We keep losing orders to people who run evaporators, dryers and concentrators. Their vapours (solvents, water, some HCl) kill ordinary pumps. I want an oil-free chemistry diaphragm pump for the bench, about 1,500 a year. It should move at least 1.5 m³/h at atmospheric inlet and get down to 12 mbar. When the vapour is wet, the user must be able to purge the pump while it runs, still holding 25 mbar or better. Liquid has to be caught before and after the pump, in the 500 ml round flasks our customers already own: S35 spherical joint, 105 mm across. Both flasks must stay on by themselves. Hoses are DN 10, and people push them on with up to 80 N.

Bench space is tight: 270 mm wide, 340 deep with flasks on, 330 high, not counting hoses and cord. One person carries it, so 12 kg at most without flasks. It runs all day on 230 V 50 Hz in rooms from 10 to 40 °C, earthed and built to IEC 61010-1. I'd like 5,000 hours before anyone has to open a head, and opening one should be a bench job.

Factory cost should stay under €700, bought parts included. We assemble and test here and have a small machine shop. Around us are the usual suppliers: plastics and rubber moulders, several kinds of foundry, sheet metal, turned parts, extrusion, stamping, printing, plating and painting, plus the catalogue houses.

## Design

**How many stages, and how big**

The vacuum settles the number of stages. A diaphragm head always leaves some gas behind at the end of its stroke. If I hold that dead volume to about 2.7 cm³ (an estimate, still to be tested) on a swept volume of 26.5 cm³, one stage compresses by (26.5 + 2.7) / 2.7 = 10.8. One stage then stops at 1013 / 10.8 = 94 mbar. Two in series reach 1013 / 10.8² = 8.7 mbar, so I need two.

The swept volume comes from a diaphragm held at 51 mm across in the middle and 79 mm at the rim. Its mean diameter is 65 mm, or 33.2 cm², and the stroke is 8 mm. At 1400 rpm that displaces 26.5 cm³ × 1400 × 60 = 2.2 m³/h, so 1.5 m³/h needs a filling of two thirds.

Service life limits the stroke: 5,000 hours is 420 million strokes. Taken between the clamping edges before rounding, the free ring is 14 mm wide. It moves 4 mm each way from flat, so it stretches to √(14² + 4²) = 14.56 mm, or 4%. A 10 mm stroke would make that 6%. I stay at 8.

**Fitting it on the bench**

With the motor lying front to back, motor and crankcase are 249 mm long. A 105 mm flask in front makes 354, over the 340 allowed. Lying across, it puts the heads either front and back, 345 mm deep with a flask, or one above the other, with the lower one out of reach on the bench. So the motor stands upright with the crankcase on top. Two 95 mm heads stacked on one face would raise the pump from 292 to 387 mm, so they sit opposed, 240 mm over the covers. Flasks either side of the 123 mm motor would need 333 mm of width. In front, 125 mm apart, they take 230 mm and clear each other by 20.

**One throw for two heads**

Both rods ride on one eccentric with a 4 mm throw, so one head draws while the other discharges. One bar on 33.2 cm² is 332 N; I use 350 N a rod. That is 1.4 N·m at the throw, and I allow 2.8 N·m for both, as a peak. 180 W at 1400 rpm is 1.2 N·m steady, so the rotor's inertia has to carry the peaks, and starting under vacuum is to be tested. One head can ask 1.4 N·m, and such motors start on less than their rated torque, so if the maker's figure falls short it needs a start capacitor. The motor is a bought 180 W capacitor-run unit with a 12 mm shaft, a standard 120 mm flange and a thermal cut-out.

The bearings are sealed 6005s, 25 mm bore. The journal's thin side is 12.5 − 4 − 6 = 2.5 mm; a 20 mm bearing would leave none. The bearings and spacers stand 0.8 mm past the eccentric's end, so the shaft screw clamps the inner rings. A counterweight sits opposite the throw.

There is no guide for the rods. Each diaphragm guides its own, which rocks up to 2.7°. That saves a sliding joint but costs top clearance.

**Keeping metal away from the gas**

Solid fluoropolymer heads would resist the vapour, but they are soft and dear. The cost target sends me to skins: ETFE moulded over a die-cast aluminium core in the head, and over a stainless core in the clamping disc. The plastic keys through holes in both, because vacuum tries to lift it. The diaphragm is FKM rubber with polyamide cloth to carry pressure and 0.25 mm PTFE foil toward the gas. FFKM, the dearest rubber, goes only into the O-rings that meet the gas, the small purge valve and the four flap valves, which are die-cut from 1 mm sheet.

The head roof follows the clamping disc with 0.3 mm clearance. Each further 0.1 mm would add 0.33 cm³ of dead volume, so a shim under each support disc is chosen at assembly. An EPDM cushion, pressed from 3 to 2.3 mm, keeps the port insert shut on the valves as the plastics creep.

Fittings are PVDF, tubes PTFE and PFA, and the separators and nozzles polypropylene. Six identical tube joints use a nut and ferrule, so a head can be drawn off its tubes without turning a taper thread.

**Purging wet vapour**

I let room air in ahead of stage two, through a 0.6 mm hole behind a screw cap and a check valve. The hole passes 0.28 mm² × about 200 m/s = 0.2 m³/h. That adds roughly 0.2 × 1013 / 2.2 = 92 mbar to the 94 already between the stages, and 186 / 10.8 gives 17 mbar at the inlet. Air can make solvent vapour explosive. That stays open: the cap needs an inert-gas connection, which isn't in the model yet.

**Castings, mouldings and sheet**

At 1,500 a year, milling the crankcase from a 5.3 kg aluminium block wastes metal and hours. Die casting suits it, the covers, rods, support discs and head cores; it asks for draft, even walls and stock on the fitting faces. The motor takes 5.6 kg of the 12, another reason for aluminium. Both stages use the same head parts, so one set of tools serves.

The plastic parts other than tubes, cloth and foil are injection moulded. The stand is one laser-cut 3 mm steel sheet with five bends, powder coated. It has a 96 mm air hole under the fan and 23 mm between base and cowl. A stainless holder carries both separators. A flame-retardant nylon box holds the fuse and two-pole switch and covers the capacitor; earth has its own screw on the motor frame.

**Putting it together**

The crankcase goes on the motor, then the eccentric with both rods, the counterweight and the shaft screw. Each end is built facing up: shim, support disc, diaphragm and clamping disc, then head cover, valves, insert, cushion and housing cover. The lid and wiring follow, then the stand, fittings and link tube. The separators come with their tubes already joined, and holder, ring nuts, nozzles and clips finish it.

**Check against the brief**

- Volume: processes chosen for 1,500 a year.
- Size: met, 240 wide, 297 deep with flasks, 292 high, against 270, 340 and 330.
- Mass: met by estimate, about 10 kg; to be weighed.
- Speed, 12 mbar, 25 mbar purging: 2.2 m³/h displaced, 8.7 and 17 mbar calculated; to be tested.
- Vapours: no metal or grease in the gas path. Polypropylene is the weakest material there, since some solvents swell it; to be tested, with PVDF as the replacement.
- Hoses and flask joints: met, DN 10 and S35.
- Liquid caught before and after: to be tested. In each separator the gas turns round a dip tube above the flask.
- Flasks stay on: met, by a spring clip on each neck. With one on the inlet side only, the outlet flask would hang on nothing, as no vacuum holds it. A full flask's 10 N, 34 mm from the clip's spine, bends it about 2 mm, to 130 MPa. Fitting governs: the socket forces the fork down by up to 5 mm, so 130 × 5 / 2 = 325 MPa, against 760 for half-hard 301.
- 80 N on a hose: I size for 100 N. The holder has margin: with a full flask, half its web at the screw takes 110 N × 79.5 mm / 56 mm³ = 156 MPa, against 205 for 304; nozzle, separator and stand are to be tested. Tipping: met by calculation. The nozzles stand 66 mm ahead of the front feet, and the pump's weight acts about 12 mm ahead of the motor's axis. 80 N and 20 N of full flasks give 100 N × 66 mm = 6.6 N·m, against 98 N × 83 mm = 8.1 N·m holding the pump down. Feet 11 mm further back would make that 7.7 against 7.1, and it would tip. The base reaches in under the curve of the flasks, and would clear them by 3 mm even if they hung right down to the bench.
- 5,000 hours: to be tested; diaphragm life is unproven.
- Opening a head at the bench: to be tested. It takes the tube nuts and four screws, but the separator's tube must also come 8 mm out of its socket. If it won't flex that far, the holder's two screws have to come out too.
- All day at 10 to 40 °C: to be tested. The tightest top clearance is estimated at 0.14 mm, and with the heads at 60 °C vacuum may lift the two ETFE skins by 0.13 mm together. This is the point I trust least. It leaves 0.01 mm, so before release the shims must get 0.1 mm thinner; the same sums then give 10.7 mbar, and 20 purging.
- 230 V and IEC 61010-1: supply met, with motor and switch rated 230 V; earth, insulation and surface heat to be tested, and the purge's inert-gas connection to be added.
- €700: not costed. Quotes must settle it, above all for the motor, whose shaft, box base and pads are to order. The bought motor, thin skins, shared head parts and folded stand serve it.

design.py (build123d, millimetres) builds the pieces and their assembly, and ends with product, the parts list, where each made piece names the folder of its shop programs. Its other words: bodies: what moves as one, the first standing still; joins: how the copies of a body hold; joints: a tree, each at 0 in the pose drawn; holds_by: the pair that keeps a setting, or hand, or load; flexible: thin and springy; stops: copies that meet at the end of a range; loops: pins that close a linkage; order: each copy with the way it comes from, and how far; show: about six seconds of the product at work; set: formed after fitting; comes_out: pulls right out; along: threaded on before the wire is fixed; slings: cloth or cord fast to two bodies; bends: pressed aside as the other moves; in_place: wound, tied or threaded where it sits; limbs: a latch, tab or flap that bends as part of its piece; carries: the load of its use; yearly: how many are made in a year; spec: the ratings, loads, sizes and flows of such a product; harnesses: wires and cables with their ends, holds and runs, cut to length; tolerances: datums, sizes and fits that matter, by piece. Part 1 of 2:

FILE: design.py
"""Two-stage chemistry diaphragm vacuum pump, upright on a stand with two separator heads."""
from itertools import pairwise
from math import asin, atan2, copysign, degrees, radians, sqrt, tan

from build123d import *


UP = (Align.CENTER, Align.CENTER, Align.MIN)
DOWN = (Align.CENTER, Align.CENTER, Align.MAX)
CUT = Mode.SUBTRACT
DRAFT = 1

# Crankcase; its heights count from the axis of the heads
AXIS_Z = 242.5
BLOCK, CASE_L, NOTCH_W = 95, 172, 92
CASE_WALL, END_WALL, FLOOR_T, RECESS_L = 3.5, 8, 5.5, 130
HALF, END = BLOCK / 2, CASE_L / 2
SEAT_Z, BULGE_H, LEDGE, LEDGE_Z = -23.5, 10, 0.5, -4
LID_L, LID_W, LID_T, LID_SCREWS = 162, 90, 3, (96, 80)
HEAD_SCREWS, HEAD_SCREW_Z = 76, 27
PILOT_D, PILOT_H = 92.2, 3  # centres diaphragm and head cover on the rod
SEAT_X = END - PILOT_H
ARM_X, ARM_Z = 59, -35

# Motor: flange IEC 60072 B14 C120, with a long shaft; depths count from the flange
MOTOR_Z = AXIS_Z + SEAT_Z
FLANGE_D, SPIGOT_D, SPIGOT_Z, MOTOR_BOLTS = 120, 80, 3, 100
MOTOR_L, FRAME_R, FIN_R, FIN_TOP, COWL_TOP = 178, 53, 61.5, -33, -119
SHAFT_D, SHAFT_L, KEY_W, KEYWAY_TO = 12, 49, 4, 7.8  # DIN 6885 key
SHOULDER_Z = SPIGOT_Z + 1.5  # keeps the eccentric clear of the end shield
LUG_ANGLES = (60, 120)
PAD_X, PAD_Z = 20, 110  # tapped pads at the back

# Drive
THROW = 4
BEARING_BORE, BEARING_D, BEARING_W, SPACER_T = 25, 47, 12, 2  # bearing 6005-2RS C3
COLLAR_D, SPACER_BORE, SPACER_D = 30, 25.2, 31.5
COLLAR_H = -SEAT_Z - SHOULDER_Z - BEARING_W - SPACER_T / 2
STACK_H = COLLAR_H + 2 * (BEARING_W + SPACER_T)
ECCENTRIC_L, RELIEF_D, RELIEF_W = STACK_H - 0.8, 24.5, 1.3  # shorter than the stack, so the screw clamps the inner rings
JOURNAL_D, EYE_BORE, EYE_LEAD = BEARING_BORE + 0.006, BEARING_D - 0.037, 0.5  # k5 ground; R6 fine-bored, so the aluminium eye still grips when warm
WEIGHT_D, WEIGHT_T, WEIGHT_OFFSET = 56, 12, 8.5
EYE_D, EYE_H, ROD_END_D, ROD_THREAD = 56, 14.2, 13, 14
SUPPORT_T, SHIM_T = 11, 0.5
DIAPHRAGM_D, DIAPHRAGM_T, PINCH, RIM_BEVEL = 92, 2, 1.7, 1.2
FOIL_T, PLY_T, PLY_HOLE = 0.25, 0.2, 14
FOIL_Z = DIAPHRAGM_T / 2 - FOIL_T
REACH = SEAT_X + PINCH / 2  # from the bearing to the middle of the diaphragm
ROD_L = REACH - DIAPHRAGM_T / 2 - SUPPORT_T - SHIM_T
STUD_D, STUD_L, STUD_THREAD, SQUARE, SQUARE_L = 6, 24, 14, 8, 5

# Heads; heights count outward from the diaphragm's seat
HEAD_D, STEP_D, STEP_Z, LINER_T, BACK_Z, VALVE_Z = 92, 85, 8, 2, 15.2, 18
CHAMBER_R, CLAMP_R, FLARE_W, FLARE, ROLL_R = 39.5, 25.5, 3, 18, 16  # all four clamping faces curve away, and the diaphragm rolls on them
DISC_R, FLARE_H = CLAMP_R + FLARE_W, FLARE_W * tan(radians(FLARE))
DISC_PARTING, DISC_RIM, DOME_R, DISC_EDGE, DISC_H, SKIN = 1.5, 2, 25.5, 4.4, 5.6, 0.85
DISC_RIVET_D, DISC_RIVETS = 4, [(7, 4), (16, 10)]  # radius and count of each ring
TOP_GAP, SIDE_GAP, ROCK_GAP = 0.3, 0.5, 0.1  # the last is for the edge of the disc, which rises as the rod rocks
LIFTED = (PINCH + DIAPHRAGM_T) / 2 + THROW + TOP_GAP
VALVE_D, VALVE_T, VALVE_POCKET, FLAP_D, SLIT_D, LIFT = 22, 1, 0.8, 10, 16, 2
FLAP_ROOT, SEAT_HOLE, PASS_HOLE, PASS_PITCH = 5.8, 6, 4, 11
CORD, GLAND_DEPTH, GLAND_D = 2, 1.5, 27.2  # O-rings

# Housing covers and port inserts; heights count outward from the crankcase's end face
COVER_T, COVER_WALL, COVER_FLOOR, RING_D, RING_H = 34, 3, 31.5, 99, 10
PORT_X, PORT_Z, PORT_HOLE = 18, 22, 14.5
CUSHION_T, CUSHION_GAP, CUSHION_R = 3, 2.3, 10
COVER_STEP, INSERT_Z, INSERT_TOP = STEP_Z - PILOT_H, VALVE_Z - PILOT_H, COVER_FLOOR - CUSHION_GAP
INSERT_W, INSERT_FRONT, BOSS_D, DUCT_D = 32, 43.4, 18.8, 11.6
PEGS = [(0, 12), (0, -9)]  # the insert fits its head cover one way round only

# Gas lines
PIPE_D, PIPE_PITCH, PIPE_CORE, PIPE_L, PORT_L = 13.16, 1.337, 11.5, 11, 10  # R1/4 in Rp1/4, ISO 7, sealed with PTFE tape
PIPE_TAPER, PIPE_GAUGE, PIPE_IN = 1 / 16, 6, 7.4  # a stem wedges tight one turn past its gauge length
TUBE_D, TUBE_BORE, TUBE_BEND, TUBE_ANGLE = 10, 8, 100, 38
UNION_D, UNION_AF, UNION_L = 14, 17, 19  # M14 x 1
SOCKET_Z, MOUTH_Z, CONE_Z, FERRULE_Z, FERRULE_D, NOSE_D = 3, 11, 14, 17.5, 12.8, 11.2  # from the nut's open end
BODY, STEM_L, ELBOW_ARM, STRAIGHT_ARM = 15, 29, 11.5, 17  # arms to the nut's open end
CAP_D, CAP_L, CAP_ROOF, BALLAST_D, BALLAST_L, ORIFICE = 15, 16, 13.5, 10, 12.5, 0.6  # M10 x 1
CAP_CORD, CAP_GLAND = 1.5, 1.32  # its friction ring
CHECK_D, CHECK_T, CHECK_L, CHECK_Z = 6.2, 1.5, 7, 9.5  # duckbill valve under the cap

# Separators
HOLDER_T, HOLDER_Z, HOLDER_FOLD, HOLDER_KNEE, TAB_R = 3, 196, -126, 152, 31.5
SEPARATOR_X, SEPARATOR_Y = 62.5, -161  # room for two 500 ml flasks, 105 across
DRUM_D, DRUM_H, DRUM_WALL = 59, 27, 2.5
RING_NUT_D, RING_NUT_H, RING_THREAD, SPIGOT_H = 37, 8, 30, 11  # M30 x 1.5
BALL_D, BALL_Z, NECK_L, NECK_BORE = 34.92, -36.5, 44.5, 27  # ball of spherical joint S35, ISO 641
SEAL_GROOVE_D, SEAL_GROOVE_W, SEAL_Z = 30.9, 2.7, BALL_Z - 3
LINE_X, SIDE_Z, NOZZLE_Z = END + PORT_Z, -9.5, 6
SIDE_PORT = (LINE_X - SEPARATOR_X - STEM_L + PIPE_IN, 0, SIDE_Z)
DIP_D, DIP_BORE, DIP_Z = 14, 9, -42
NOZZLE_AF, NOZZLE_HEX, NOZZLE_L = 14, 9.5, 32
CLIP_T, CLIP_Z, CLIP_GROOVE_D, CLIP_GROOVE_W = 0.8, -30, 32, 1.5

# Stand
STAND_T, STAND_W, WAIST_W, FOOT_H = 3, 160, 84, 15
REAR_Y, FRONT_Y, AIR_HOLE = 74, -80, 96
KNEE_Z, HIP_Z, ARM_FOOT = 76, 156, 191
FEET = [(x, y) for x in (-66, 66) for y in (-95, 60)]  # the front ones keep a push on a nozzle from tipping the pump
HOLDER_SCREW_X, HOLDER_SCREW_Z = 33, 139

# Terminal box
BOX, BOX_H, BOX_WALL, BOX_SCREWS, BOX_Z = 78, 36, 2.2, 66, 143
BOX_X, BASE_FLOOR_X, GASKET_T, GASKET_GAP, GASKET_R = -66, -56, 1, 0.8, 2
EARTH_Y, EARTH_Z = -16, 124
BOARD_Y, BOARD_Z, BOARD_TABS = 19, 126, 12
SWITCH_CUT, GLAND_HOLE = (19.2, 22), 16.2
FUSE_HOLE, FUSE_TABS, GASKET_HOLE = 12.3, 7, 7.5
SWITCH_TABS = [(x, y) for x in (0, 7) for y in (-5.5, 5.5)]
GUARD_TOP, GUARD_BEND, GUARD_ANGLE, CORD_D = 29, 80, 40, 7


def round_corners(section, outline):
    for r, z, radius in (corner for corner in outline if len(corner) == 3):
        fillet(section.vertices().sort_by_distance((r, z))[0], radius)


def turned(*outline):
    """A solid of revolution about z from (radius, height) corners; a third number rounds the corner."""
    with BuildPart() as solid:
        with BuildSketch(Plane.XZ) as section:
            Polygon(*[corner[:2] for corner in outline], align=None)
            round_corners(section, outline)
        revolve(axis=Axis.Z)
    return solid.part


def domed(height, *outline):
    """The same, closed by a spherical dome from the last corner to the axis."""
    with BuildPart() as solid:
        with BuildSketch(Plane.XZ) as section:
            with BuildLine():
                Polyline((0, height), *[corner[:2] for corner in outline])
                TangentArc((0, height), outline[-1], tangent=(1, 0))
            make_face()
            round_corners(section, outline)
        revolve(axis=Axis.Z)
    return solid.part


def tapered(d, start, end, draft=DRAFT):
    """A drafted round of diameter d at height start, narrowing toward end."""
    return turned((0, start), (d / 2, start), (d / 2 - abs(end - start) * tan(radians(draft)), end), (0, end))


def ring(bore, outside, height):
    return turned((bore / 2, 0), (outside / 2, 0), (outside / 2, height), (bore / 2, height))


class Folds:
    """Sheet whose middle follows (y, z) corners. Each bend is (start, end, angle) along the flat's y."""

    def __init__(self, t, radius, k, *corners):
        self.t, self.radius, self.k, self.bends, self.runs = t, radius, k, [], [0]
        legs = [Vector(b) - Vector(a) for a, b in pairwise(corners)]
        for a, b in pairwise(legs):
            angle = atan2(a.cross(b).Z, a.dot(b))
            setback = (radius + t / 2) * tan(abs(angle) / 2)
            start = self.runs[-1] + a.length - setback
            end = start + abs(angle) * (radius + k * t)
            self.bends.append((start, end, degrees(angle)))
            self.runs.append(end - setback)  # where each leg counts from
        self.length = self.runs[-1] + legs[-1].length
        self.place = Pos(0, *corners[0]) * Rot(degrees(atan2(legs[0].Y, legs[0].X)), 0, 0)

    def fold(self, flat):
        rest, place, parts = extrude(flat, self.t / 2, both=True), self.place, []
        for start, end, angle in self.bends:
            side = copysign(1, angle)
            centre = side * (self.radius + self.t / 2)
            leg = split(rest, Plane.ZX.offset(start), Keep.BOTTOM)
            rest = split(rest, Plane.ZX.offset(end), Keep.TOP)
            bend = revolve(leg.faces().group_by(Axis.Y)[-1], Axis((0, start, centre), (side, 0, 0)), abs(angle))
            parts += [place * leg, place * bend]
            place = place * Pos(0, start, centre) * Rot(angle, 0, 0) * Pos(0, -end, -centre)
        with BuildPart() as sheet:
            add(parts + [place * rest])
        return sheet.part


# ---------------------------------------------------------------- stand and holder
BACK_TOP = PAD_Z + 12
BACK_MID, BASE_MID, WALL_MID, ARM_MID = REAR_Y + STAND_T / 2, FOOT_H + STAND_T / 2, FRONT_Y + STAND_T / 2, -HALF - STAND_T / 2
STAND = Folds(STAND_T, STAND_T, 0.38, (BACK_MID, BACK_TOP), (BACK_MID, BASE_MID), (-116, BASE_MID),
              (WALL_MID, KNEE_Z), (WALL_MID, HIP_Z), (ARM_MID, ARM_FOOT), (ARM_MID, MOTOR_Z))
WEB_FOOT, WEB_MID, TAB_MID = HOLDER_SCREW_Z - 13, FRONT_Y - HOLDER_T / 2, HOLDER_Z - HOLDER_T / 2
HOLDER = Folds(HOLDER_T, HOLDER_T, 0.38, (WEB_MID, WEB_FOOT), (WEB_MID, HOLDER_KNEE), (HOLDER_FOLD, TAB_MID), (SEPARATOR_Y - TAB_R, TAB_MID))
PRONG_L, SPINE_Y, FORK_GAP, FORK_W, CLIP_W = 16, 34, 16, 32, 52
CLIP = Folds(CLIP_T, 4 * CLIP_T, 0.5, (-PRONG_L, -FORK_GAP - 2), (5 - PRONG_L, -FORK_GAP), (SPINE_Y, -FORK_GAP), (SPINE_Y, 0), (-PRONG_L, 0))


def stand_flat():
    back, toe, knee, hip, shoulder = STAND.bends
    motor_axis = back[1] + REAR_Y - STAND.radius
    wide, waist, arm, top = STAND_W / 2, WAIST_W / 2, 2 * ARM_X - HALF, STAND.length
    with BuildSketch() as flat:
        Polygon((0, 0), (waist, 0), (waist, back[0] - 50), (wide, back[0] - 2), (wide, toe[1] + 4), (wide - 3, toe[1] + 24),
                (waist, knee[0] - 2), (waist, hip[1] + 2), (arm, hip[1] + 24), (arm, top), (0, top), align=None)
        mirror(about=Plane.YZ)
        fillet(flat.vertices(), 2)
        with Locations((0, shoulder[0] - 25)):  # gap between the arms
            RectangleRounded(BLOCK, BLOCK, 24, align=(Align.CENTER, Align.MIN), mode=CUT)
        with Locations((0, motor_axis)):
            Circle(AIR_HOLE / 2, mode=CUT)
        with Locations([(x, motor_axis - y) for x, y in FEET]):
            Circle(2.75, mode=CUT)
        with Locations((0, BACK_TOP - PAD_Z)), GridLocations(2 * PAD_X, 0, 2, 1):  # slots take up the scatter of the bends
            SlotCenterToCenter(4, 6.6, rotation=90, mode=CUT)
        for d, x, y in ((6, ARM_X, top + ARM_Z - SEAT_Z), (4.5, HOLDER_SCREW_X, STAND.runs[3] + HOLDER_SCREW_Z - KNEE_Z)):
            with Locations((-x, y), (x, y)):
                Circle(d / 2, mode=CUT)
    return flat.sketch


def make_stand():
    return STAND.fold(stand_flat())


def holder_flat():
    knee, (start, end, _) = HOLDER.bends
    inner, outer, leg = 14, 79, WAIST_W / 2
    centre = (SEPARATOR_X, HOLDER.length - TAB_R)
    with BuildSketch() as flat:
        with BuildLine():
            rim = CenterArc(centre, TAB_R, -28, 183)
            Polyline(rim @ 1, (inner, end + 1), (inner, start - 4), (0, start - 4), (0, 0), (leg, 0), (leg, knee[1] + 22),
                     (outer, start - 9), (outer, end + 1), rim @ 0)
        make_face()
        for corner, radius in (((inner, start - 4), 3), ((leg, 0), 6), ((leg, knee[1] + 22), 20), ((outer, start - 9), 6)):
            fillet(flat.vertices().sort_by_distance(corner)[0], radius)
        with Locations(centre):
            Circle(RING_THREAD / 2 + 0.25, mode=CUT)
        with Locations((HOLDER_SCREW_X, HOLDER_SCREW_Z - WEB_FOOT)):
            Circle(2.25, mode=CUT)
        mirror(about=Plane.YZ)
    return flat.sketch


def make_holder():
    return HOLDER.fold(holder_flat())


def clip_flat():
    middle, wide, throat = CLIP.length / 2, CLIP_W / 2, CLIP_GROOVE_D / 2 - 1.4
    with BuildSketch() as flat:
        Polygon((-wide, 0), (wide, 0), (wide, 26), (13, 44), (13, middle), (-13, middle), (-13, 44), (-wide, 26), align=None)
        mirror(about=Plane.ZX.offset(middle))
        SlotCenterToCenter(2 * PRONG_L, FORK_W, rotation=90, mode=CUT)  # the lower fork rides under a flask's socket, which bends it down 2.5 to 5
        with Locations((0, CLIP.length - PRONG_L)):  # the upper one snaps into the neck's groove
            Circle(CLIP_GROOVE_D / 2 - 0.15, mode=CUT)
            Polygon((-throat, 0), (throat, 0), (throat + 4, PRONG_L), (-throat - 4, PRONG_L), align=None, mode=CUT)
        with Locations((0, CLIP.length)):  # a slit down the spine lets its prongs spread
            SlotOverall(CLIP.length + 6, 1.5, rotation=90, mode=CUT)
        fillet(flat.vertices().group_by(Axis.Y)[0] + flat.vertices().group_by(Axis.Y)[-1], 2)
    return flat.sketch


def make_flask_clip():
    return CLIP.fold(clip_flat())


# ---------------------------------------------------------------- crankcase and drive
def motor_recess():
    with BuildPart() as recess:
        with BuildSketch(Plane.XY.offset(-HALF)) as mouth:
            Rectangle(RECESS_L, BLOCK - 2 * END_WALL)
            Rectangle(RECESS_L - 22, BLOCK - 2 * CASE_WALL)
            Rectangle(NOTCH_W, FLANGE_D + 10)
            fillet(mouth.vertices(), 1.5)
        extrude(amount=HALF + SEAT_Z + 1, taper=2)
    return recess.part


def crankcase_room():
    with BuildPart() as room:
        with BuildSketch(Plane.XY.offset(HALF)) as mouth:
            Rectangle(CASE_L - 2 * END_WALL, BLOCK - 2 * CASE_WALL)
            fillet(mouth.vertices(), 1.7)
            with GridLocations(LID_SCREWS[0], BLOCK, 2, 2):  # ribs for the lid screws
                SlotCenterToCenter(BLOCK - LID_SCREWS[1], 6, rotation=90, mode=CUT)
        extrude(amount=CASE_WALL - BLOCK, taper=DRAFT)
        with BuildSketch(Plane.XZ) as floor:
            with Locations((0, -HALF)):
                Trapezoid(RECESS_L + 2 * CASE_WALL, HALF + SEAT_Z + FLOOR_T, 88, align=(Align.CENTER, Align.MIN))
            fillet(floor.vertices().group_by(Axis.Y)[-1], 4)
        extrude(amount=HALF, both=True, mode=CUT)
    return room.part


def end_opening(stock=0):
    bore, pilot, seat = CHAMBER_R - FLARE_W, PILOT_D / 2 - stock, SEAT_X + stock
    return turned((0, END - 14), (bore - 0.6, END - 14), (bore, seat - FLARE_H), (CHAMBER_R, seat, ROLL_R), (pilot - stock / 2, seat), (pilot, END + 1), (0, END + 1))


def crankcase_casting(stock=0):
    seat, bulge = SEAT_Z - stock, SEAT_Z + BULGE_H
    with BuildPart() as case:
        with BuildSketch(Plane.YZ):  # a slight ledge runs along both sides
            Polygon((0, -HALF), (HALF, -HALF), (HALF, LEDGE_Z), (HALF - LEDGE, LEDGE_Z + 2), (HALF - LEDGE, HALF), (0, HALF), align=None)
            mirror(about=Plane.YZ)
        extrude(amount=END + stock, both=True)
        add(motor_recess(), mode=CUT)
        add(turned((0, seat), (FLANGE_D / 2, seat), (FLANGE_D / 2, bulge), (0, bulge + 3)))
        with BuildSketch(Plane.XY.offset(seat)) as pockets:  # core out the motor seat's overhang
            Circle(FLANGE_D / 2 - 3)
            Rectangle(FLANGE_D, BLOCK - 3, mode=CUT)
            fillet(pockets.vertices(), 1.2)
        extrude(amount=BULGE_H - 3 + stock, taper=4, mode=CUT)
        add(crankcase_room(), mode=CUT)
        add(tapered(SPIGOT_D - 1, seat, bulge, 3), mode=CUT)
        with Locations(Rot(0, 90, 0), Rot(0, -90, 0)):
            add(end_opening(stock), mode=CUT)
        with BuildSketch(Plane.XY.offset(HALF)):
            RectangleRounded(LID_L + 0.8, LID_W + 0.8, 3)
        extrude(amount=-LID_T, taper=3, mode=CUT)
    return case.part


def make_crankcase():
    with BuildPart() as case:
        add(crankcase_casting())
        with Locations((0, 0, SEAT_Z + FLOOR_T)):
            Cylinder(SPIGOT_D / 2, FLOOR_T, align=DOWN, mode=CUT)
            with PolarLocations(MOTOR_BOLTS / 2, 4, 45):
                Cylinder(3.3, FLOOR_T, align=DOWN, mode=CUT)
        with Locations(Plane.YZ.offset(END), Plane.ZY.offset(END)), GridLocations(HEAD_SCREWS, HEAD_SCREWS, 2, 2):
            Hole(3, 14)
        with Locations((0, 0, HALF - LID_T)), GridLocations(*LID_SCREWS, 2, 2):
            Hole(1.5, 9)
        with Locations(Plane.XZ.offset(HALF)), Locations((-ARM_X, ARM_Z), (ARM_X, ARM_Z)):
            Hole(2.5, 8.5)
    return case.part


def lid_flat():
    with BuildSketch() as flat:
        RectangleRounded(LID_L, LID_W, 3)
    return flat.sketch


def make_lid():
    with BuildPart() as lid:
        extrude(lid_flat(), LID_T)
        with Locations((0, 0, LID_T)), GridLocations(*LID_SCREWS, 2, 2):
            CounterSinkHole(1.7, 3.4, counter_sink_angle=90)
    return lid.part


def keyed_bore(length):
    with BuildPart() as bore:
        with BuildSketch():
            Circle(SHAFT_D / 2)
            Rectangle(KEYWAY_TO, KEY_W, align=(Align.MIN, Align.CENTER))
        extrude(amount=length)
    return bore.part


def make_eccentric():
    with BuildPart() as eccentric:
        with Locations((THROW, 0)):
            Cylinder(COLLAR_D / 2, COLLAR_H, align=UP)
            Cylinder(JOURNAL_D / 2, ECCENTRIC_L, align=UP)
        chamfer(eccentric.edges().sort_by(Axis.Z)[-1], 0.3)
        with Locations((THROW, 0, COLLAR_H)):  # run-out for the grinding wheel
            add(ring(RELIEF_D, COLLAR_D, RELIEF_W), mode=CUT)
        add(keyed_bore(ECCENTRIC_L), mode=CUT)
    return eccentric.part


def make_spacer():
    return ring(SPACER_BORE, SPACER_D, SPACER_T)


def make_counterweight():
    with BuildPart() as weight:
        with Locations((-WEIGHT_OFFSET, 0)):
            Cylinder(WEIGHT_D / 2, WEIGHT_T, align=UP)
        add(keyed_bore(WEIGHT_T), mode=CUT)
    return weight.part


def rod_lead_hole():
    return Plane.YZ * tapered(STUD_D - 1.3, ROD_L + 1, ROD_L - ROD_THREAD - 2, 1.5)


def rod_casting(stock=0):
    with BuildPart() as rod:
        add(tapered(EYE_D, 0, EYE_H, 2))
        with BuildSketch():  # flange of the T-section
            Polygon((20, -14), (ROD_L - 16, -5), (ROD_L - 16, 5), (20, 14), align=None)
        extrude(amount=3.5, taper=3)
        with BuildSketch(Plane.YZ.offset(20)):  # its web
            Trapezoid(5.5, EYE_H - 1, 87, align=(Align.CENTER, Align.MIN))
        with BuildSketch(Plane.YZ.offset(ROD_L - 12)):
            Trapezoid(5.5, 5.5, 87, align=(Align.CENTER, Align.MIN))
        loft()
        with Locations(Plane.YZ):
            add(turned((0, ROD_L - 24), (ROD_END_D / 2, ROD_L - 16), (ROD_END_D / 2, ROD_L + stock), (0, ROD_L + stock)))
        add(rod_lead_hole(), mode=CUT)
        add(tapered(EYE_BORE - 1, 0, BEARING_W, 2), mode=CUT)
        add(tapered(BEARING_D - 4, BEARING_W, EYE_H, 5), mode=CUT)
    return rod.part


def machined_rod():  # the eye lies beside the rod's axis, so two like rods share the throw
    with BuildPart() as rod:
        add(rod_casting())
        Cylinder(EYE_D / 2 + 2, SPACER_T / 2, align=UP, mode=CUT)
        Cylinder(EYE_BORE / 2, BEARING_W + SPACER_T / 2, align=UP, mode=CUT)
        add(tapered(EYE_BORE + 2 * EYE_LEAD, SPACER_T / 2, SPACER_T, 45), mode=CUT)
        with Locations(Plane.YZ.offset(ROD_L)):
            Hole(STUD_D / 2, ROD_THREAD)
    return rod.part


def make_rod():  # three lugs are staked over the bearing
    with BuildPart() as rod:
        add(machined_rod())
        with Locations((0, 0, SPACER_T / 2)), PolarLocations(EYE_BORE / 2 + 0.5, 3):
            Box(2.4, 3, 0.6, align=DOWN)
    return rod.part


def make_support_disc():
    ridge = DIAPHRAGM_T - PINCH  # seals the diaphragm's middle against the clamping disc
    with BuildPart() as disc:
        add(turned((0, 0), (9, 0), (9.8, ridge), (11.8, ridge), (12.6, 0), (CLAMP_R, 0, ROLL_R), (DISC_R, -FLARE_H, 0.6),
                   (DISC_R, -DISC_PARTING), (DISC_R - 0.04, -3.4), (0, -5.2)))
        with BuildSketch():  # hexagon for the diaphragm key
            RegularPolygon(8, 6, major_radius=False)
        extrude(amount=-SUPPORT_T, taper=2)
        with BuildSketch():  # the square neck bottoms here, which sets the squeeze
            Rectangle(SQUARE + 0.6, SQUARE + 0.6)
        extrude(amount=DIAPHRAGM_T - SQUARE_L, taper=2, mode=CUT)
        add(tapered(STUD_D + 0.7, DIAPHRAGM_T - SQUARE_L, -SUPPORT_T, 1.5), mode=CUT)
    return disc.part


# ---------------------------------------------------------------- heads
def diaphragm_flat():
    with BuildSketch() as flat:
        Circle(DIAPHRAGM_D / 2)
        Rectangle(SQUARE, SQUARE, mode=CUT)
    return flat.sketch


def make_diaphragm_foil():  # faces the gas; etched on its back, where the rubber bonds as it cures
    with BuildPart() as foil:
        extrude(Pos(0, 0, FOIL_Z) * diaphragm_flat(), FOIL_T)
    return foil.part


def make_diaphragm_ply():  # polyamide cloth: it bears the pressure, and lies next to the foil, which so is strained least
    with BuildPart() as ply:
        with Locations((0, 0, FOIL_Z)):
            Cylinder(DIAPHRAGM_D / 2, PLY_T, align=DOWN)
        Hole(PLY_HOLE / 2)
    return ply.part


def make_diaphragm():  # flat, and so at rest in mid stroke
    with BuildPart() as diaphragm:
        extrude(diaphragm_flat(), DIAPHRAGM_T / 2, both=True)
        chamfer(diaphragm.edges().filter_by(GeomType.CIRCLE).sort_by(Axis.Z)[0], RIM_BEVEL)  # room in the pilot for the pinched rubber
        add([make_diaphragm_foil(), make_diaphragm_ply()], mode=CUT)
    return diaphragm.part


def make_disc_core():  # bare only inside the support disc's ridge
    with BuildPart() as core:
        add(domed(DISC_H - SKIN, (0, 0), (8, 0), (8, SKIN), (DOME_R - 1, SKIN), (DOME_R - 1, DISC_EDGE - SKIN)))
        for radius, count in DISC_RIVETS:  # the plastic rivets itself through these, which holds its skin down against vacuum
            with PolarLocations(radius, count):
                Cylinder(DISC_RIVET_D / 2, DISC_H, align=UP, mode=CUT)
        Box(SQUARE, SQUARE, SQUARE_L, align=DOWN)
        Cylinder(STUD_D / 2, STUD_L, align=DOWN)
        chamfer(core.edges().sort_by(Axis.Z)[0], 0.7)
    return core.part


def make_clamping_disc():
    with BuildPart() as disc:
        add(domed(DISC_H, (0, 0), (CLAMP_R, 0, ROLL_R), (DISC_R, FLARE_H, 0.6), (DISC_R, DISC_RIM), (DOME_R, DISC_EDGE)))
        add(make_disc_core(), mode=CUT)
    return disc.part


def core_hollow():
    face, lifted = PINCH + LINER_T, LIFTED + 1.3
    return domed(lifted + DISC_H, (0, face), (CHAMBER_R + 0.5, face), (DISC_R + 2.2, face + 2.6), (DISC_R + 1.7, lifted + DISC_RIM - 0.6), (DOME_R + 0.7, lifted + DISC_EDGE))


def make_head_core():  # backs the whole chamber against vacuum and the force of the valve seals
    rim, step, face = HEAD_D / 2, STEP_D / 2, PINCH + LINER_T
    rivets = [*GridLocations(12, 14, 2, 2), *GridLocations(14, 42, 2, 2), *PolarLocations(36, 20, 9)]
    with BuildPart() as core:
        add(turned((0, face), (rim, face), (rim, face + 2.8), (rim - 0.15, STEP_Z), (step, STEP_Z), (step - 0.3, BACK_Z), (0, BACK_Z)))
        add(core_hollow(), mode=CUT)
        for d, places in ((SLIT_D + 3, [(-PORT_X, 0)]), (SEAT_HOLE + 4.5, [(PORT_X, 0)]), (4, rivets)):  # lined passages, anchors of the liner
            with Locations(places):
                add(tapered(d, BACK_Z, face, 4), mode=CUT)
    return core.part


def valve_holes(x, face, end):
    """The seat hole of the valve at -x, and the lift recess and two passages of the one at x."""
    with BuildPart() as holes:
        with Locations((-x, 0)):
            add(tapered(SEAT_HOLE, face, end))
        with Locations((x, 0)):
            add(tapered(SLIT_D, face, face + copysign(LIFT, end - face), 3))
            with GridLocations(0, PASS_PITCH, 1, 2):
                add(tapered(PASS_HOLE, face, end))
    return holes.part


def chamber():
    """Follows the diaphragm and clamping disc at top dead centre."""
    rim, side = HEAD_D / 2, DISC_R + SIDE_GAP
    return domed(LIFTED + DISC_H, (0, 0), (rim, 0), (rim, PINCH), (CHAMBER_R + TOP_GAP, PINCH, ROLL_R), (side + 0.05, LIFTED - FLARE_H, 0.6),
                 (side, LIFTED + DISC_RIM - TOP_GAP + ROCK_GAP), (DOME_R, LIFTED + DISC_EDGE + ROCK_GAP))


def make_head_cover():  # inlet valve at -x, outlet valve at +x
    rim, back, floor = HEAD_D / 2, PINCH + LINER_T, VALVE_Z - VALVE_POCKET
    with BuildPart() as head:
        add(turned((0, PINCH), (rim, PINCH), (rim - 0.05, back), (CHAMBER_R + 1.5, back), (CHAMBER_R + 1.5, BACK_Z), (0, BACK_Z)))
        with BuildSketch(Plane.XY.offset(BACK_Z)):
            SlotCenterToCenter(2 * PORT_X, INSERT_W)
        extrude(amount=VALVE_Z - BACK_Z, taper=3)
        add(make_head_core(), mode=CUT)
        add(chamber(), mode=CUT)
        with GridLocations(2 * PORT_X, 0, 2, 1):
            add(tapered(GLAND_D, VALVE_Z, floor, 0), mode=CUT)
            with Locations((0, 0, VALVE_Z - GLAND_DEPTH)):
                add(ring(VALVE_D, GLAND_D, GLAND_DEPTH), mode=CUT)
        add(valve_holes(-PORT_X, floor, STEP_Z), mode=CUT)
        with Locations(PEGS):
            add(tapered(4.3, VALVE_Z, VALVE_Z - 1.6), mode=CUT)
    return head.part


def valve_flat():
    with BuildSketch() as slit:
        Circle(SLIT_D / 2)
        Circle(FLAP_D / 2, mode=CUT)
        Rectangle(SLIT_D, 4, align=(Align.MIN, Align.CENTER), mode=CUT)
        fillet(slit.vertices().filter_by(lambda v: v.X > 0), 1)
    with BuildSketch() as flat:
        Circle(VALVE_D / 2)
        add(slit.sketch, mode=CUT)
    return flat.sketch


def make_valve():
    with BuildPart() as valve:
        extrude(valve_flat(), VALVE_T)
    return valve.part


INSERT_PORTS = [Plane((x, -INSERT_FRONT, PORT_Z), (1, 0, 0), (0, -1, 0)).location for x in (-PORT_X, PORT_X)]


def insert_gallery():
    mouth, end = PIPE_CORE / 2 - 0.1, -INSERT_FRONT - 13
    return turned((0, 0), (mouth, 0), (mouth - 0.15, -13), (3.35, -16), (3, end), (0, end))


def insert_moulding():
    with BuildPart() as insert:
        for height in (INSERT_Z, INSERT_TOP):
            with BuildSketch(Plane.XY.offset(PORT_Z)):
                SlotCenterToCenter(2 * PORT_X, INSERT_W)
            extrude(amount=height - PORT_Z, taper=DRAFT)
        with BuildSketch(Plane.XY.offset(INSERT_TOP)):  # rim and ribs carry the cushion's force to the valve seals
            SlotCenterToCenter(2 * PORT_X, INSERT_W - 5.4)
            with GridLocations(12, 0, 2, 1):
                Rectangle(2.4, INSERT_W, mode=CUT)
        extrude(amount=INSERT_Z + 3.3 - INSERT_TOP, taper=DRAFT, mode=CUT)
        with BuildSketch(Plane.XZ):  # a tunnel over each valve
            with Locations((-PORT_X, PORT_Z), (PORT_X, PORT_Z)):
                Circle(DUCT_D / 2)
                Trapezoid(DUCT_D, 4.5, 92, rotation=180, align=(Align.CENTER, Align.MIN))
        extrude(amount=INSERT_W / 2 - 2.4, both=True)
        with Locations(INSERT_PORTS):
            add(turned((0, 0), (BOSS_D / 2, 0), (BOSS_D / 2, -12), (DUCT_D / 2, -19), (DUCT_D / 2, -30), (0, -30)))
            add(insert_gallery(), mode=CUT)
        add(valve_holes(PORT_X, INSERT_Z, PORT_Z), mode=CUT)
        with Locations(PEGS):
            add(tapered(4, INSERT_Z, INSERT_Z - 1.4))
    return insert.part


def make_port_insert():
    with BuildPart() as insert:
        add(insert_moulding())
        with Locations(INSERT_PORTS):
            Hole(PIPE_D / 2, PORT_L)
    return insert.part


def make_cushion():  # 80 Shore A; keeps the insert shut on the valves as the plastics scatter and creep
    with BuildPart() as cushion:
        with BuildSketch():
            RectangleRounded(2 * PORT_X + INSERT_W, INSERT_W, CUSHION_R)
        extrude(amount=CUSHION_T)
    return cushion.part


def cover_room():  # between four corner posts
    with BuildPart() as room:
        with BuildSketch() as mouth:
            Rectangle(BLOCK - 2 * COVER_WALL, BLOCK - 2 * COVER_WALL)
            with GridLocations(BLOCK, BLOCK, 2, 2):
                RectangleRounded(33.6, 33.6, 7.3, mode=CUT)
            fillet(mouth.vertices().sort_by_distance((0, 0))[-8:], 2)
        extrude(amount=COVER_FLOOR)
        draft(room.faces().filter_by(Plane.XY, reverse=True), Plane.XY, 1.5)
        fillet(room.edges().group_by(Axis.Z)[-1], 1)
    return room.part


def cover_casting(stock=0):
    with BuildPart() as cover:
        with BuildSketch():
            RectangleRounded(BLOCK, BLOCK, 2)
        extrude(amount=COVER_T, taper=0.8)
        fillet(cover.edges().group_by(Axis.Z)[-1], 1)
        add(tapered(RING_D, 0, RING_H, 1.5))
        add(cover_room(), mode=CUT)
        with BuildSketch(Plane.XY.offset(COVER_FLOOR)):  # ribs that press on the head's rim
            with PolarLocations(STEP_D / 2 + 4.9, 4, 45):
                RectangleRounded(10, 6.5, 2)
        extrude(amount=-COVER_FLOOR, taper=1.5)
        with BuildSketch(Plane.XY.offset(COVER_FLOOR)):  # ribs that locate the insert
            with Locations((0, INSERT_W / 2 + 2)):
                Rectangle(BLOCK - 4, 3.6)
            with PolarLocations(PORT_X + INSERT_W / 2 + 0.1, 2):
                Rectangle(11.5, 3.6, align=(Align.MIN, Align.CENTER))
            with Locations((0, -INSERT_W / 2 - 0.6)):
                Rectangle(3.6, 29, align=(Align.CENTER, Align.MAX))
        extrude(amount=INSERT_Z + 2 - COVER_FLOOR, taper=2)
        with BuildSketch(Plane.XY.offset(COVER_FLOOR)):  # a low one passes over its ducts
            with Locations((0, -INSERT_W / 2 - 2)):
                Rectangle(BLOCK - 4, 3.6)
        extrude(amount=-3.2, taper=3)
        with GridLocations(HEAD_SCREWS, HEAD_SCREWS, 2, 2):
            add(tapered(8, 0, HEAD_SCREW_Z, 1.5), mode=CUT)
            add(tapered(12.5, COVER_T, HEAD_SCREW_Z, 3), mode=CUT)
        with Locations((-PORT_X, -36), (PORT_X, -36)):  # sunk fields beside the ports
            add(tapered(9, COVER_T, COVER_T - 0.6, 15), mode=CUT)
        if stock:
            extrude(cover.faces().sort_by(Axis.Z)[0], stock)
    return cover.part


def make_housing_cover():
    with BuildPart() as cover:
        add(cover_casting())
        Cylinder(HEAD_D / 2 + 0.2, COVER_STEP, align=UP, mode=CUT)
        with Locations(INSERT_PORTS):
            Cylinder(PORT_HOLE / 2, 6, align=UP, mode=CUT)
    return cover.part


# ---------------------------------------------------------------- fittings and tubes
def tube_end(arm, root):
    """The threaded end of a fitting, along z; its nut begins at arm."""
    r, mouth = UNION_D / 2, arm + MOUTH_Z
    return turned((0, root), (r, root), (r, mouth), (0, mouth))


def tube_socket(arm, root):
    """Its bore and tube socket; the ferrule seals on the square mouth."""
    r, floor, mouth = TUBE_D / 2, arm + SOCKET_Z, arm + MOUTH_Z
    return turned((0, root), (TUBE_BORE / 2 - 0.3, root), (TUBE_BORE / 2, floor), (r + 0.03, floor), (r + 0.1, mouth), (0, mouth))


def pipe_stem(tip, root):
    """A stem along z that begins with a taper thread R1/4."""
    small, large = ((PIPE_D + (z - PIPE_GAUGE) * PIPE_TAPER) / 2 for z in (0, PIPE_L))
    return turned((0, tip), (small, tip), (large, tip + PIPE_L), (large, root), (0, root))


def stem_bore():
    return tapered(TUBE_BORE + 0.3, -STEM_L, BODY / 2 - 2.5, 0.6)


def make_straight_fitting():
    with BuildPart() as fitting:
        add(pipe_stem(0, STRAIGHT_ARM))
        with BuildSketch(Plane.XY.offset(STRAIGHT_ARM - 5)):
            RegularPolygon(BODY / 2, 6, major_radius=False)
        extrude(amount=4)
        add(tube_end(STRAIGHT_ARM, STRAIGHT_ARM - 1))
        add(tube_socket(STRAIGHT_ARM, 0), mode=CUT)
    return fitting.part


def make_elbow():
    with BuildPart() as fitting:
        with BuildSketch(Plane.XZ):
            RectangleRounded(BODY, BODY, 2.5)
        extrude(amount=BODY / 2, both=True, taper=DRAFT)
        fillet(fitting.edges().group_by(Axis.Y)[0] + fitting.edges().group_by(Axis.Y)[-1], 1.5)
        add(pipe_stem(-STEM_L, 0))
        add(tube_end(ELBOW_ARM, 0), rotation=(0, 90, 0))
        add(tube_socket(ELBOW_ARM, 0), rotation=(0, 90, 0), mode=CUT)
        add(stem_bore(), mode=CUT)
    return fitting.part


def check_pocket():  # grips the check valve by its flange
    r = CHECK_D / 2 - 0.15
    return Pos(0, 0, BODY / 2) * turned((0, -0.5), (2.15, -0.5), (2.25, CHECK_Z), (r, CHECK_Z), (r + 0.05, BALLAST_L), (0, BALLAST_L))


def tee_moulding():
    r = BALLAST_D / 2
    with BuildPart() as tee:
        add(make_elbow())
        with Locations((0, 0, BODY / 2)):  # stop face, groove for the friction ring, thread
            add(turned((0, -2), (7, -2), (7, 0), (r + 0.6, 0), (r + 0.6, 2), (r - 0.5, 2), (r - 0.5, 4.2), (r, 4.2), (r, BALLAST_L), (0, BALLAST_L)))
        add(check_pocket(), mode=CUT)
    return tee.part


def make_ballast_tee():
    with BuildPart() as tee:
        add(tee_moulding())
        Cylinder(ORIFICE / 2, BODY / 2, align=UP, mode=CUT)
    return tee.part


def make_ballast_cap():  # shut, its inner lip seals on the check valve's flange
    r, skirt, lip = BALLAST_D / 2, BALLAST_D / 2 - 0.5 + CAP_GLAND, CHECK_Z + 0.8 * CHECK_T
    with BuildPart() as cap:
        add(tapered(CAP_D, 0, CAP_L))
        fillet(cap.edges().sort_by(Axis.Z)[-1], 1.5)
        add(turned((0, 0), (skirt + 0.03, 0), (skirt - 0.03, 5), (r, 5), (r, CAP_ROOF), (2.7, CAP_ROOF), (2.65, lip), (1.65, lip), (1.55, CAP_ROOF), (0, CAP_ROOF)), mode=CUT)
        with PolarLocations(3.8, 2):  # air holes
            Cylinder(0.6, CAP_L, align=UP, mode=CUT)
    return cap.part


def make_union_nut():  # its cone closes the ferrule on the tube
    r, corner = UNION_D / 2, UNION_AF / sqrt(3)
    with BuildPart() as nut:
        with BuildSketch():
            RegularPolygon(corner, 6)
        extrude(amount=UNION_L, taper=0.6)
        add(turned((r, 0), (corner + 1, 0), (corner + 1, UNION_L - 3), (corner - 2, UNION_L), (NOSE_D / 2 - 0.3, UNION_L), (NOSE_D / 2, FERRULE_Z),
                   (FERRULE_D / 2, CONE_Z), (FERRULE_D / 2 + 0.15, MOUTH_Z + 2), (r, MOUTH_Z + 2)), mode=Mode.INTERSECT)
    return nut.part


def make_ferrule():
    r = TUBE_D / 2
    return turned((r, MOUTH_Z), (FERRULE_D / 2 + 0.03, MOUTH_Z), (FERRULE_D / 2, CONE_Z), (NOSE_D / 2, FERRULE_Z), (r + 0.1, FERRULE_Z), (r, FERRULE_Z - 0.5))


def make_link_tube():
    return ring(TUBE_BORE, TUBE_D, LINK_L)


def tube_corners():
    """Ends and corner of a separator's tube, seen from the nut at the head."""
    end = (HEAD_UNIONS[0].inverse() * SEPARATOR_UNIONS[0] * Pos(0, 0, SOCKET_Z)).position
    return [Vector(0, 0, SOCKET_Z), Vector(0, 0, end.Z + end.Y / tan(radians(TUBE_ANGLE))), end]


def make_separator_tube():
    with BuildPart() as tube:
        with BuildLine():
            FilletPolyline(*tube_corners(), radius=TUBE_BEND)
        with BuildSketch(Plane.XY.offset(SOCKET_Z)):
            Circle(TUBE_D / 2)
            Circle(TUBE_BORE / 2, mode=CUT)
        sweep()
    return tube.part


# ---------------------------------------------------------------- separators; their necks drain into the user's catch flasks
SIDE_PLANE = Plane(SIDE_PORT, (0, 1, 0), (1, 0, 0))
SIDE_SUNK = DRUM_D / 2 + 0.5 - SIDE_PORT[0]


def side_gallery():
    mouth, core = PORT_HOLE / 2, PIPE_CORE / 2 - 0.1
    return SIDE_PLANE * turned((0, SIDE_SUNK), (mouth + 0.1, SIDE_SUNK), (mouth, 0), (core, 0), (core - 0.15, -PORT_L - 4), (0, -PORT_L - 4))


def separator_moulding():
    r, wall, boss, core = DRUM_D / 2, DRUM_WALL, BOSS_D / 2, PIPE_CORE / 2 - 0.1
    with BuildPart() as hollow:  # the drum is cored from below, round the neck and the side port's boss
        add(tapered(DRUM_D - 5, -DRUM_H, -wall))
        with BuildSketch(SIDE_PLANE.offset(SIDE_SUNK)):
            Circle(boss)
            Trapezoid(BOSS_D, 8, 92, align=(Align.CENTER, Align.MIN))
        extrude(amount=-r, mode=CUT)
    with BuildPart() as head:
        Cylinder(r, DRUM_H, align=DOWN)
        with Locations([(0, 0, -7.5 - 7 * i) for i in range(3)]):
            add(turned((r - 0.9, 0), (r, -0.7), (r, 0.7)), mode=CUT)
        with Locations(SIDE_PLANE):
            Cylinder(boss - 0.3, SIDE_SUNK, align=UP)
        add(hollow.part, mode=CUT)
        add(tapered(BALL_D + 1.2, -wall, -NECK_L, 0.6))
        add(tapered(NECK_BORE, -NECK_L, -wall, 0.6), mode=CUT)
        add(turned((0, -1), (boss - 0.5, -1), (boss - 0.8, -7), (DIP_D / 2, -10), (DIP_D / 2 - 0.4, DIP_Z), (0, DIP_Z)))  # dip tube
        add(turned((0, -1), (RING_THREAD / 2, -1), (RING_THREAD / 2, SPIGOT_H), (12.2, SPIGOT_H), (12, 0), (boss + 0.2, 0), (boss, NOZZLE_Z), (0, NOZZLE_Z)))
        add(turned((0, NOZZLE_Z), (core, NOZZLE_Z), (core - 0.15, -7), (DIP_BORE / 2, -9), (DIP_BORE / 2 - 0.4, DIP_Z), (0, DIP_Z)), mode=CUT)
        add(side_gallery(), mode=CUT)
    return head.part


def make_separator_head():
    with BuildPart() as head:
        add(separator_moulding())
        with BuildSketch(Plane.XZ):  # the neck is turned to its ball, with grooves for the O-ring and the clip
            Polygon((0, -NECK_L), (22, -NECK_L), (22, CLIP_Z), (0, CLIP_Z), align=None)
            with Locations((0, BALL_Z)):
                Circle(BALL_D / 2, mode=CUT)
                Rectangle(BALL_D, NECK_L, align=(Align.CENTER, Align.MIN), mode=CUT)
            with Locations((SEAL_GROOVE_D / 2, SEAL_Z)):
                Rectangle(4, SEAL_GROOVE_W, align=(Align.MIN, Align.MAX))
            with Locations((CLIP_GROOVE_D / 2, CLIP_Z)):
                Rectangle(4, CLIP_GROOVE_W, align=Align.MIN)
        revolve(axis=Axis.Z, mode=CUT)
        with Locations(SIDE_PLANE, (0, 0, NOZZLE_Z)):
            Hole(PIPE_D / 2, PORT_L)
    return head.part


def make_ring_nut():
    with BuildPart() as nut:
        add(tapered(RING_NUT_D, 0, RING_NUT_H, 2))
        fillet(nut.edges().sort_by(Axis.Z)[-1], 1)
        Cylinder(RING_THREAD / 2, RING_NUT_H, align=UP, mode=CUT)
    return nut.part


def nozzle_bore():
    return tapered(7.6, -PIPE_L, NOZZLE_L, 0.6)


def make_nozzle():  # for hose DN 10
    flat = NOZZLE_AF / 2
    barbs = [corner for z in (NOZZLE_L - 18, NOZZLE_L - 12, NOZZLE_L - 6) for corner in ((5.2, z), (5.7, z + 0.6))]
    with BuildPart() as nozzle:
        add(turned((0, 0), (flat - 0.1, 0), (flat + 0.7, 1), (flat + 0.7, NOZZLE_HEX - 1.3), (flat - 0.2, NOZZLE_HEX - 0.3), (5.6, NOZZLE_HEX), (0, NOZZLE_HEX)))
        with BuildSketch():
            RegularPolygon(flat, 6, major_radius=False)
        extrude(amount=NOZZLE_HEX, mode=Mode.INTERSECT)
        add(pipe_stem(-PIPE_L, 1))
        add(turned((0, NOZZLE_HEX), (5.6, NOZZLE_HEX), *barbs, (4.9, NOZZLE_L), (0, NOZZLE_L)))
        add(nozzle_bore(), mode=CUT)
    return nozzle.part


# ---------------------------------------------------------------- terminal box; its x points up
SWITCH_SEAT = Pos(0, -BOX / 2, 0) * Rot(90 - DRAFT, 0, 0) * Pos(-17, 15)
FUSE_SEAT = Pos(0, BOX / 2, 0) * Rot(DRAFT - 90, 0, 0) * Pos(17, -24.5)
GLAND_SEAT = Pos(-BOX / 2, 0, 0) * Rot(0, DRAFT - 90, 0) * Pos(15, -14)


def box_room():
    with BuildSketch() as room:
        Rectangle(BOX - 2 * BOX_WALL, BOX - 2 * BOX_WALL)
        with GridLocations(BOX, BOX, 2, 2):
            RectangleRounded(22.6, 22.6, 5.3, mode=CUT)
    return room.sketch


def make_terminal_box():
    with BuildPart() as box:
        with BuildSketch():
            RectangleRounded(BOX, BOX, 5)
        extrude(amount=BOX_H, taper=DRAFT)
        fillet(box.edges().group_by(Axis.Z)[-1], 2.5)
        with BuildSketch(Plane(SWITCH_SEAT).offset(-1)):  # guard round the switch
            RectangleRounded(29, 28.5, 3)
        extrude(amount=2.5, taper=10)
        with Locations(SWITCH_SEAT):
            Box(24.5, 24.5, 2, align=UP, mode=CUT)
            Box(*SWITCH_CUT, 2 * BOX_WALL + 0.2, mode=CUT)
        extrude(box_room(), BOX_H - BOX_WALL, taper=DRAFT, mode=CUT)
        with GridLocations(BOX_SCREWS, BOX_SCREWS, 2, 2):
            add(tapered(GASKET_HOLE - 0.3, 0, -GASKET_GAP))  # stops that set the gasket's squeeze
            add(tapered(5.2, -GASKET_GAP, BOX_H, 0.6), mode=CUT)
            add(tapered(9, BOX_H, BOX_H - 3.2, 3), mode=CUT)
        with Locations(GLAND_SEAT):
            Hole(GLAND_HOLE / 2, BOX_WALL + 0.1)
        with Locations(FUSE_SEAT):
            Hole(FUSE_HOLE / 2, BOX_WALL + 0.1)
    return box.part


def window_corners():
    far, near = BOX / 2 - 4, BOX / 2 - 11.5
    return [Vector(corner).rotate(Axis.Z, 90 * i) for i in range(4) for corner in ((far, near), (near, near), (near, far))]


def gasket_window():
    with BuildSketch() as window:
        Polygon(*window_corners(), align=None)
        fillet(window.vertices(), GASKET_R)
    return window.sketch


def gasket_flat():
    with BuildSketch() as flat:
        RectangleRounded(BOX, BOX, 5)
        add(gasket_window(), mode=CUT)
        with GridLocations(BOX_SCREWS, BOX_SCREWS, 2, 2):
            Circle(GASKET_HOLE / 2, mode=CUT)
    return flat.sketch


def make_box_gasket():
    with BuildPart() as gasket:
        extrude(gasket_flat(), GASKET_T)
    return gasket.part


# ---------------------------------------------------------------- bought units
BASE_FACE = Pos(BOX_X + GASKET_GAP, 0, BOX_Z - MOTOR_Z) * Rot(0, -90, 0)
BASE_FLOOR = Pos(BASE_FLOOR_X, 0, -MOTOR_Z) * Rot(0, -90, 0)
CAPACITOR_Z, CAPACITOR_EAR = BOX_Z + 15.5, 29.5
MOTOR_TAPS = [  # place, thread, pitch, depth
    *[(at, 6, 1, 12) for at in PolarLocations(MOTOR_BOLTS / 2, 4, 45)],
    *[(Pos(x, REAR_Y, PAD_Z - MOTOR_Z) * Rot(-90, 0, 0), 6, 1, 14) for x in (-PAD_X, PAD_X)],
    *[(BASE_FACE * at, 4, 0.7, 10) for at in GridLocations(BOX_SCREWS, BOX_SCREWS, 2, 2)],
    *[(BASE_FLOOR * Pos(at), 4, 0.7, 8) for at in ((EARTH_Z, EARTH_Y), (CAPACITOR_Z, CAPACITOR_EAR))]]


def make_motor_frame():
    with BuildPart() as fin:
        with BuildSketch(Plane.XZ):
            Polygon((FRAME_R - 1, FIN_TOP), (FRAME_R - 1, COWL_TOP - 8), (FIN_R - 1, COWL_TOP - 8), (FIN_R - 1, COWL_TOP), (FIN_R, COWL_TOP),
                    (FIN_R, FIN_TOP - 5), (FRAME_R + 3, FIN_TOP - 1), align=None)
        extrude(amount=1, both=True)
    with BuildPart() as frame:
        add(turned((0, SPIGOT_Z), (SPIGOT_D / 2 - 0.01, SPIGOT_Z), (SPIGOT_D / 2 - 0.01, 0), (FLANGE_D / 2, 0), (FLANGE_D / 2, -7), (55, -8), (54, FIN_TOP + 9),
                   (58, FIN_TOP + 7), (58, FIN_TOP), (FRAME_R, FIN_TOP), (FRAME_R, COWL_TOP - 22), (0, COWL_TOP - 22)))
        with BuildSketch(Plane.XY.offset(FIN_TOP)):  # lugs of the end shield
            for angle in LUG_ANGLES:
                RectangleRounded(130, 16, 4, rotation=angle)
        extrude(amount=7)
        with Locations([Pos(0, 0, FIN_TOP) * Rot(0, 0, angle) for angle in LUG_ANGLES]), PolarLocations(60.5, 2):  # tips of the tie bolts
            Cylinder(2, 9, align=UP)
        with PolarLocations(0, 36, -2):
            add(fin.part)
        with BuildSketch(BASE_FACE):  # base of the terminal box
            RectangleRounded(BOX, BOX, 5)
        extrude(amount=-32)
        extrude(BASE_FACE * gasket_window(), BASE_FACE.position.X - BASE_FLOOR_X, mode=CUT)
        with Locations((0, REAR_Y, PAD_Z - MOTOR_Z)), GridLocations(2 * PAD_X, 0, 2, 1):
            Box(16, 30, 16, align=(Align.CENTER, Align.MAX, Align.CENTER))
        add([at * tapered(d, 0, -depth, 0) for at, d, _, depth in MOTOR_TAPS], mode=CUT)
        Hole(8.55)
    return frame.part


def make_motor_cowl():
    with BuildPart() as cowl:
        add(turned((0, COWL_TOP), (FIN_R, COWL_TOP), (FIN_R, COWL_TOP - 34), (FIN_R - 7, -MOTOR_L), (0, -MOTOR_L)))
        fillet(cowl.edges().filter_by(GeomType.CIRCLE).sort_by(Axis.Z)[1], 60)
        fillet(cowl.edges().sort_by(Axis.Z)[0], 5)
        offset(amount=-1, openings=cowl.faces().sort_by(Axis.Z)[-1])
        with Locations([at for at in GridLocations(10, 10, 9, 9) if at.position.length < 42]), Locations((0, 0, -MOTOR_L)):
            Box(7.5, 7.5, 4, mode=CUT)  # grille
    return cowl.part


def make_motor_shaft():  # with its key and fan
    with BuildPart() as shaft:
        Cylinder(SHAFT_D / 2 - 0.01, SHAFT_L, align=UP)
        add(tapered(17, SHOULDER_Z, 10 - MOTOR_L, 0))
        with Locations((KEYWAY_TO - 0.3 - KEY_W / 2, 0, SHAFT_L - 2)):
            Box(KEY_W, KEY_W - 0.02, 36, align=DOWN)
        with Locations((0, 0, 10 - MOTOR_L)), PolarLocations(28, 7):
            Box(44, 2, 22, align=UP)
        with Locations((0, 0, SHAFT_L)):
            Hole(2.5, 13)
    return shaft.part


def make_motor_terminals():
    with BuildPart() as board:
        Box(20, 22, 4, align=UP)
        with GridLocations(BOARD_TABS, BOARD_TABS, 2, 2):
            Box(0.8, 4.8, 11, align=UP)
        with Locations((0, -BOARD_TABS / 2, 4)):  # U1 is a twin tab, for the live and for the capacitor
            Box(BOARD_TABS, 4.8, 0.8, align=UP)
    return board.part


def make_capacitor():
    with BuildPart() as capacitor:
        Box(37, 50, 25, align=UP)
        fillet(capacitor.edges().filter_by(Axis.X), 1)
        with Locations((0, CAPACITOR_EAR)):
            Box(10, 10, 2.5, align=UP)
            Hole(2.15)
    return capacitor.part


def make_switch():
    end = SWITCH_CUT[0] / 2
    with BuildPart() as switch:
        Box(24, 24, 2, align=UP)
        fillet(switch.edges().filter_by(Axis.Z), 2)
        Box(SWITCH_CUT[0] - 0.3, SWITCH_CUT[1] - 0.3, 12.5, align=DOWN)
        with BuildSketch(Plane.XZ):  # snap wedges
            Polygon((end - 0.2, -BOX_WALL), (end - 0.2, -8), (end + 0.5, -BOX_WALL - 0.5), (end, -BOX_WALL), align=None)
            mirror(about=Plane.YZ)
        extrude(amount=5, both=True)
        Box(17, 20.3, 9.2, mode=CUT)
        Cylinder(0.65, 21.2, rotation=(90, 0, 0), mode=CUT)
        with Locations((0, 0, -12.5)), Locations(SWITCH_TABS):
            Box(0.8, 4.8, 7.5, align=DOWN)
    return switch.part

def make_rocker():
    with BuildPart() as rocker:
        with BuildSketch(Plane.XZ):
            Polygon((0, 2.8), (-9, 4.4), (-9, -2), (9, -2), (9, 4.4), align=None)
            Circle(8.3, mode=Mode.INTERSECT)
        extrude(amount=10, both=True)
        Cylinder(0.6, 21.1, rotation=(90, 0, 0))
    return rocker.part


def make_fuse_holder():
    with BuildPart() as holder:
        add(turned((0, 9), (5.5, 9), (5.5, 3), (7.5, 3), (7.5, 0), (6, 0), (6, -10), (5, -10), (5, -24), (0, -24)))
        with Locations((0, 0, -24)), GridLocations(FUSE_TABS, 0, 2, 1):
            Box(0.8, 4.8, 8, align=DOWN)
    return holder.part


def along_guard(angle):
    return Pos(GUARD_BEND, 0, GUARD_TOP) * Rot(0, angle, 0) * Pos(-GUARD_BEND, 0, 0)


def make_gland():
    with BuildPart() as gland:
        with BuildSketch():
            RegularPolygon(11, 6, major_radius=False)
        extrude(amount=GUARD_TOP - 6)
        Cylinder(10.5, GUARD_TOP, align=UP)
        Cylinder(8, 8, align=DOWN)
        Hole(CORD_D / 2)
        Cylinder(5.5, 20, mode=CUT)
        with BuildSketch(Plane.XY.offset(GUARD_TOP)):
            Circle(6.5)
            Circle(CORD_D / 2 + 1.5, mode=CUT)
        revolve(axis=Axis((GUARD_BEND, 0, GUARD_TOP), (0, 1, 0)), revolution_arc=GUARD_ANGLE)
        for turn in range(1, 8):
            r = 10.7 - 0.3 * turn
            with Locations(along_guard(turn * GUARD_ANGLE / 7)):
                add(turned((6, -6), (r - 1, -6), (r, -5), (r, -1), (r - 1, 0), (6, 0)))
    return gland.part


def make_foot():
    with BuildPart() as foot:
        add(tapered(25, 0, -FOOT_H, 7))
        fillet(foot.edges().sort_by(Axis.Z)[0], 1.5)
        add(make_foot_stud(), mode=CUT)
    return foot.part


def make_foot_stud():
    return turned((0, -2), (11.5, -2), (11.5, 0), (2.5, 0), (2.5, 8), (0, 8))


def socket_screw(d, length, head_d, key):
    with BuildPart() as screw:
        Cylinder(head_d / 2, d, align=UP)
        chamfer(screw.edges().sort_by(Axis.Z)[-1], 0.5)
        Cylinder(d / 2, length, align=DOWN)
        with BuildSketch(Plane.XY.offset(d)):
            RegularPolygon(key / 2, 6, major_radius=False)
        extrude(amount=-0.55 * d, mode=CUT)
    return screw.part
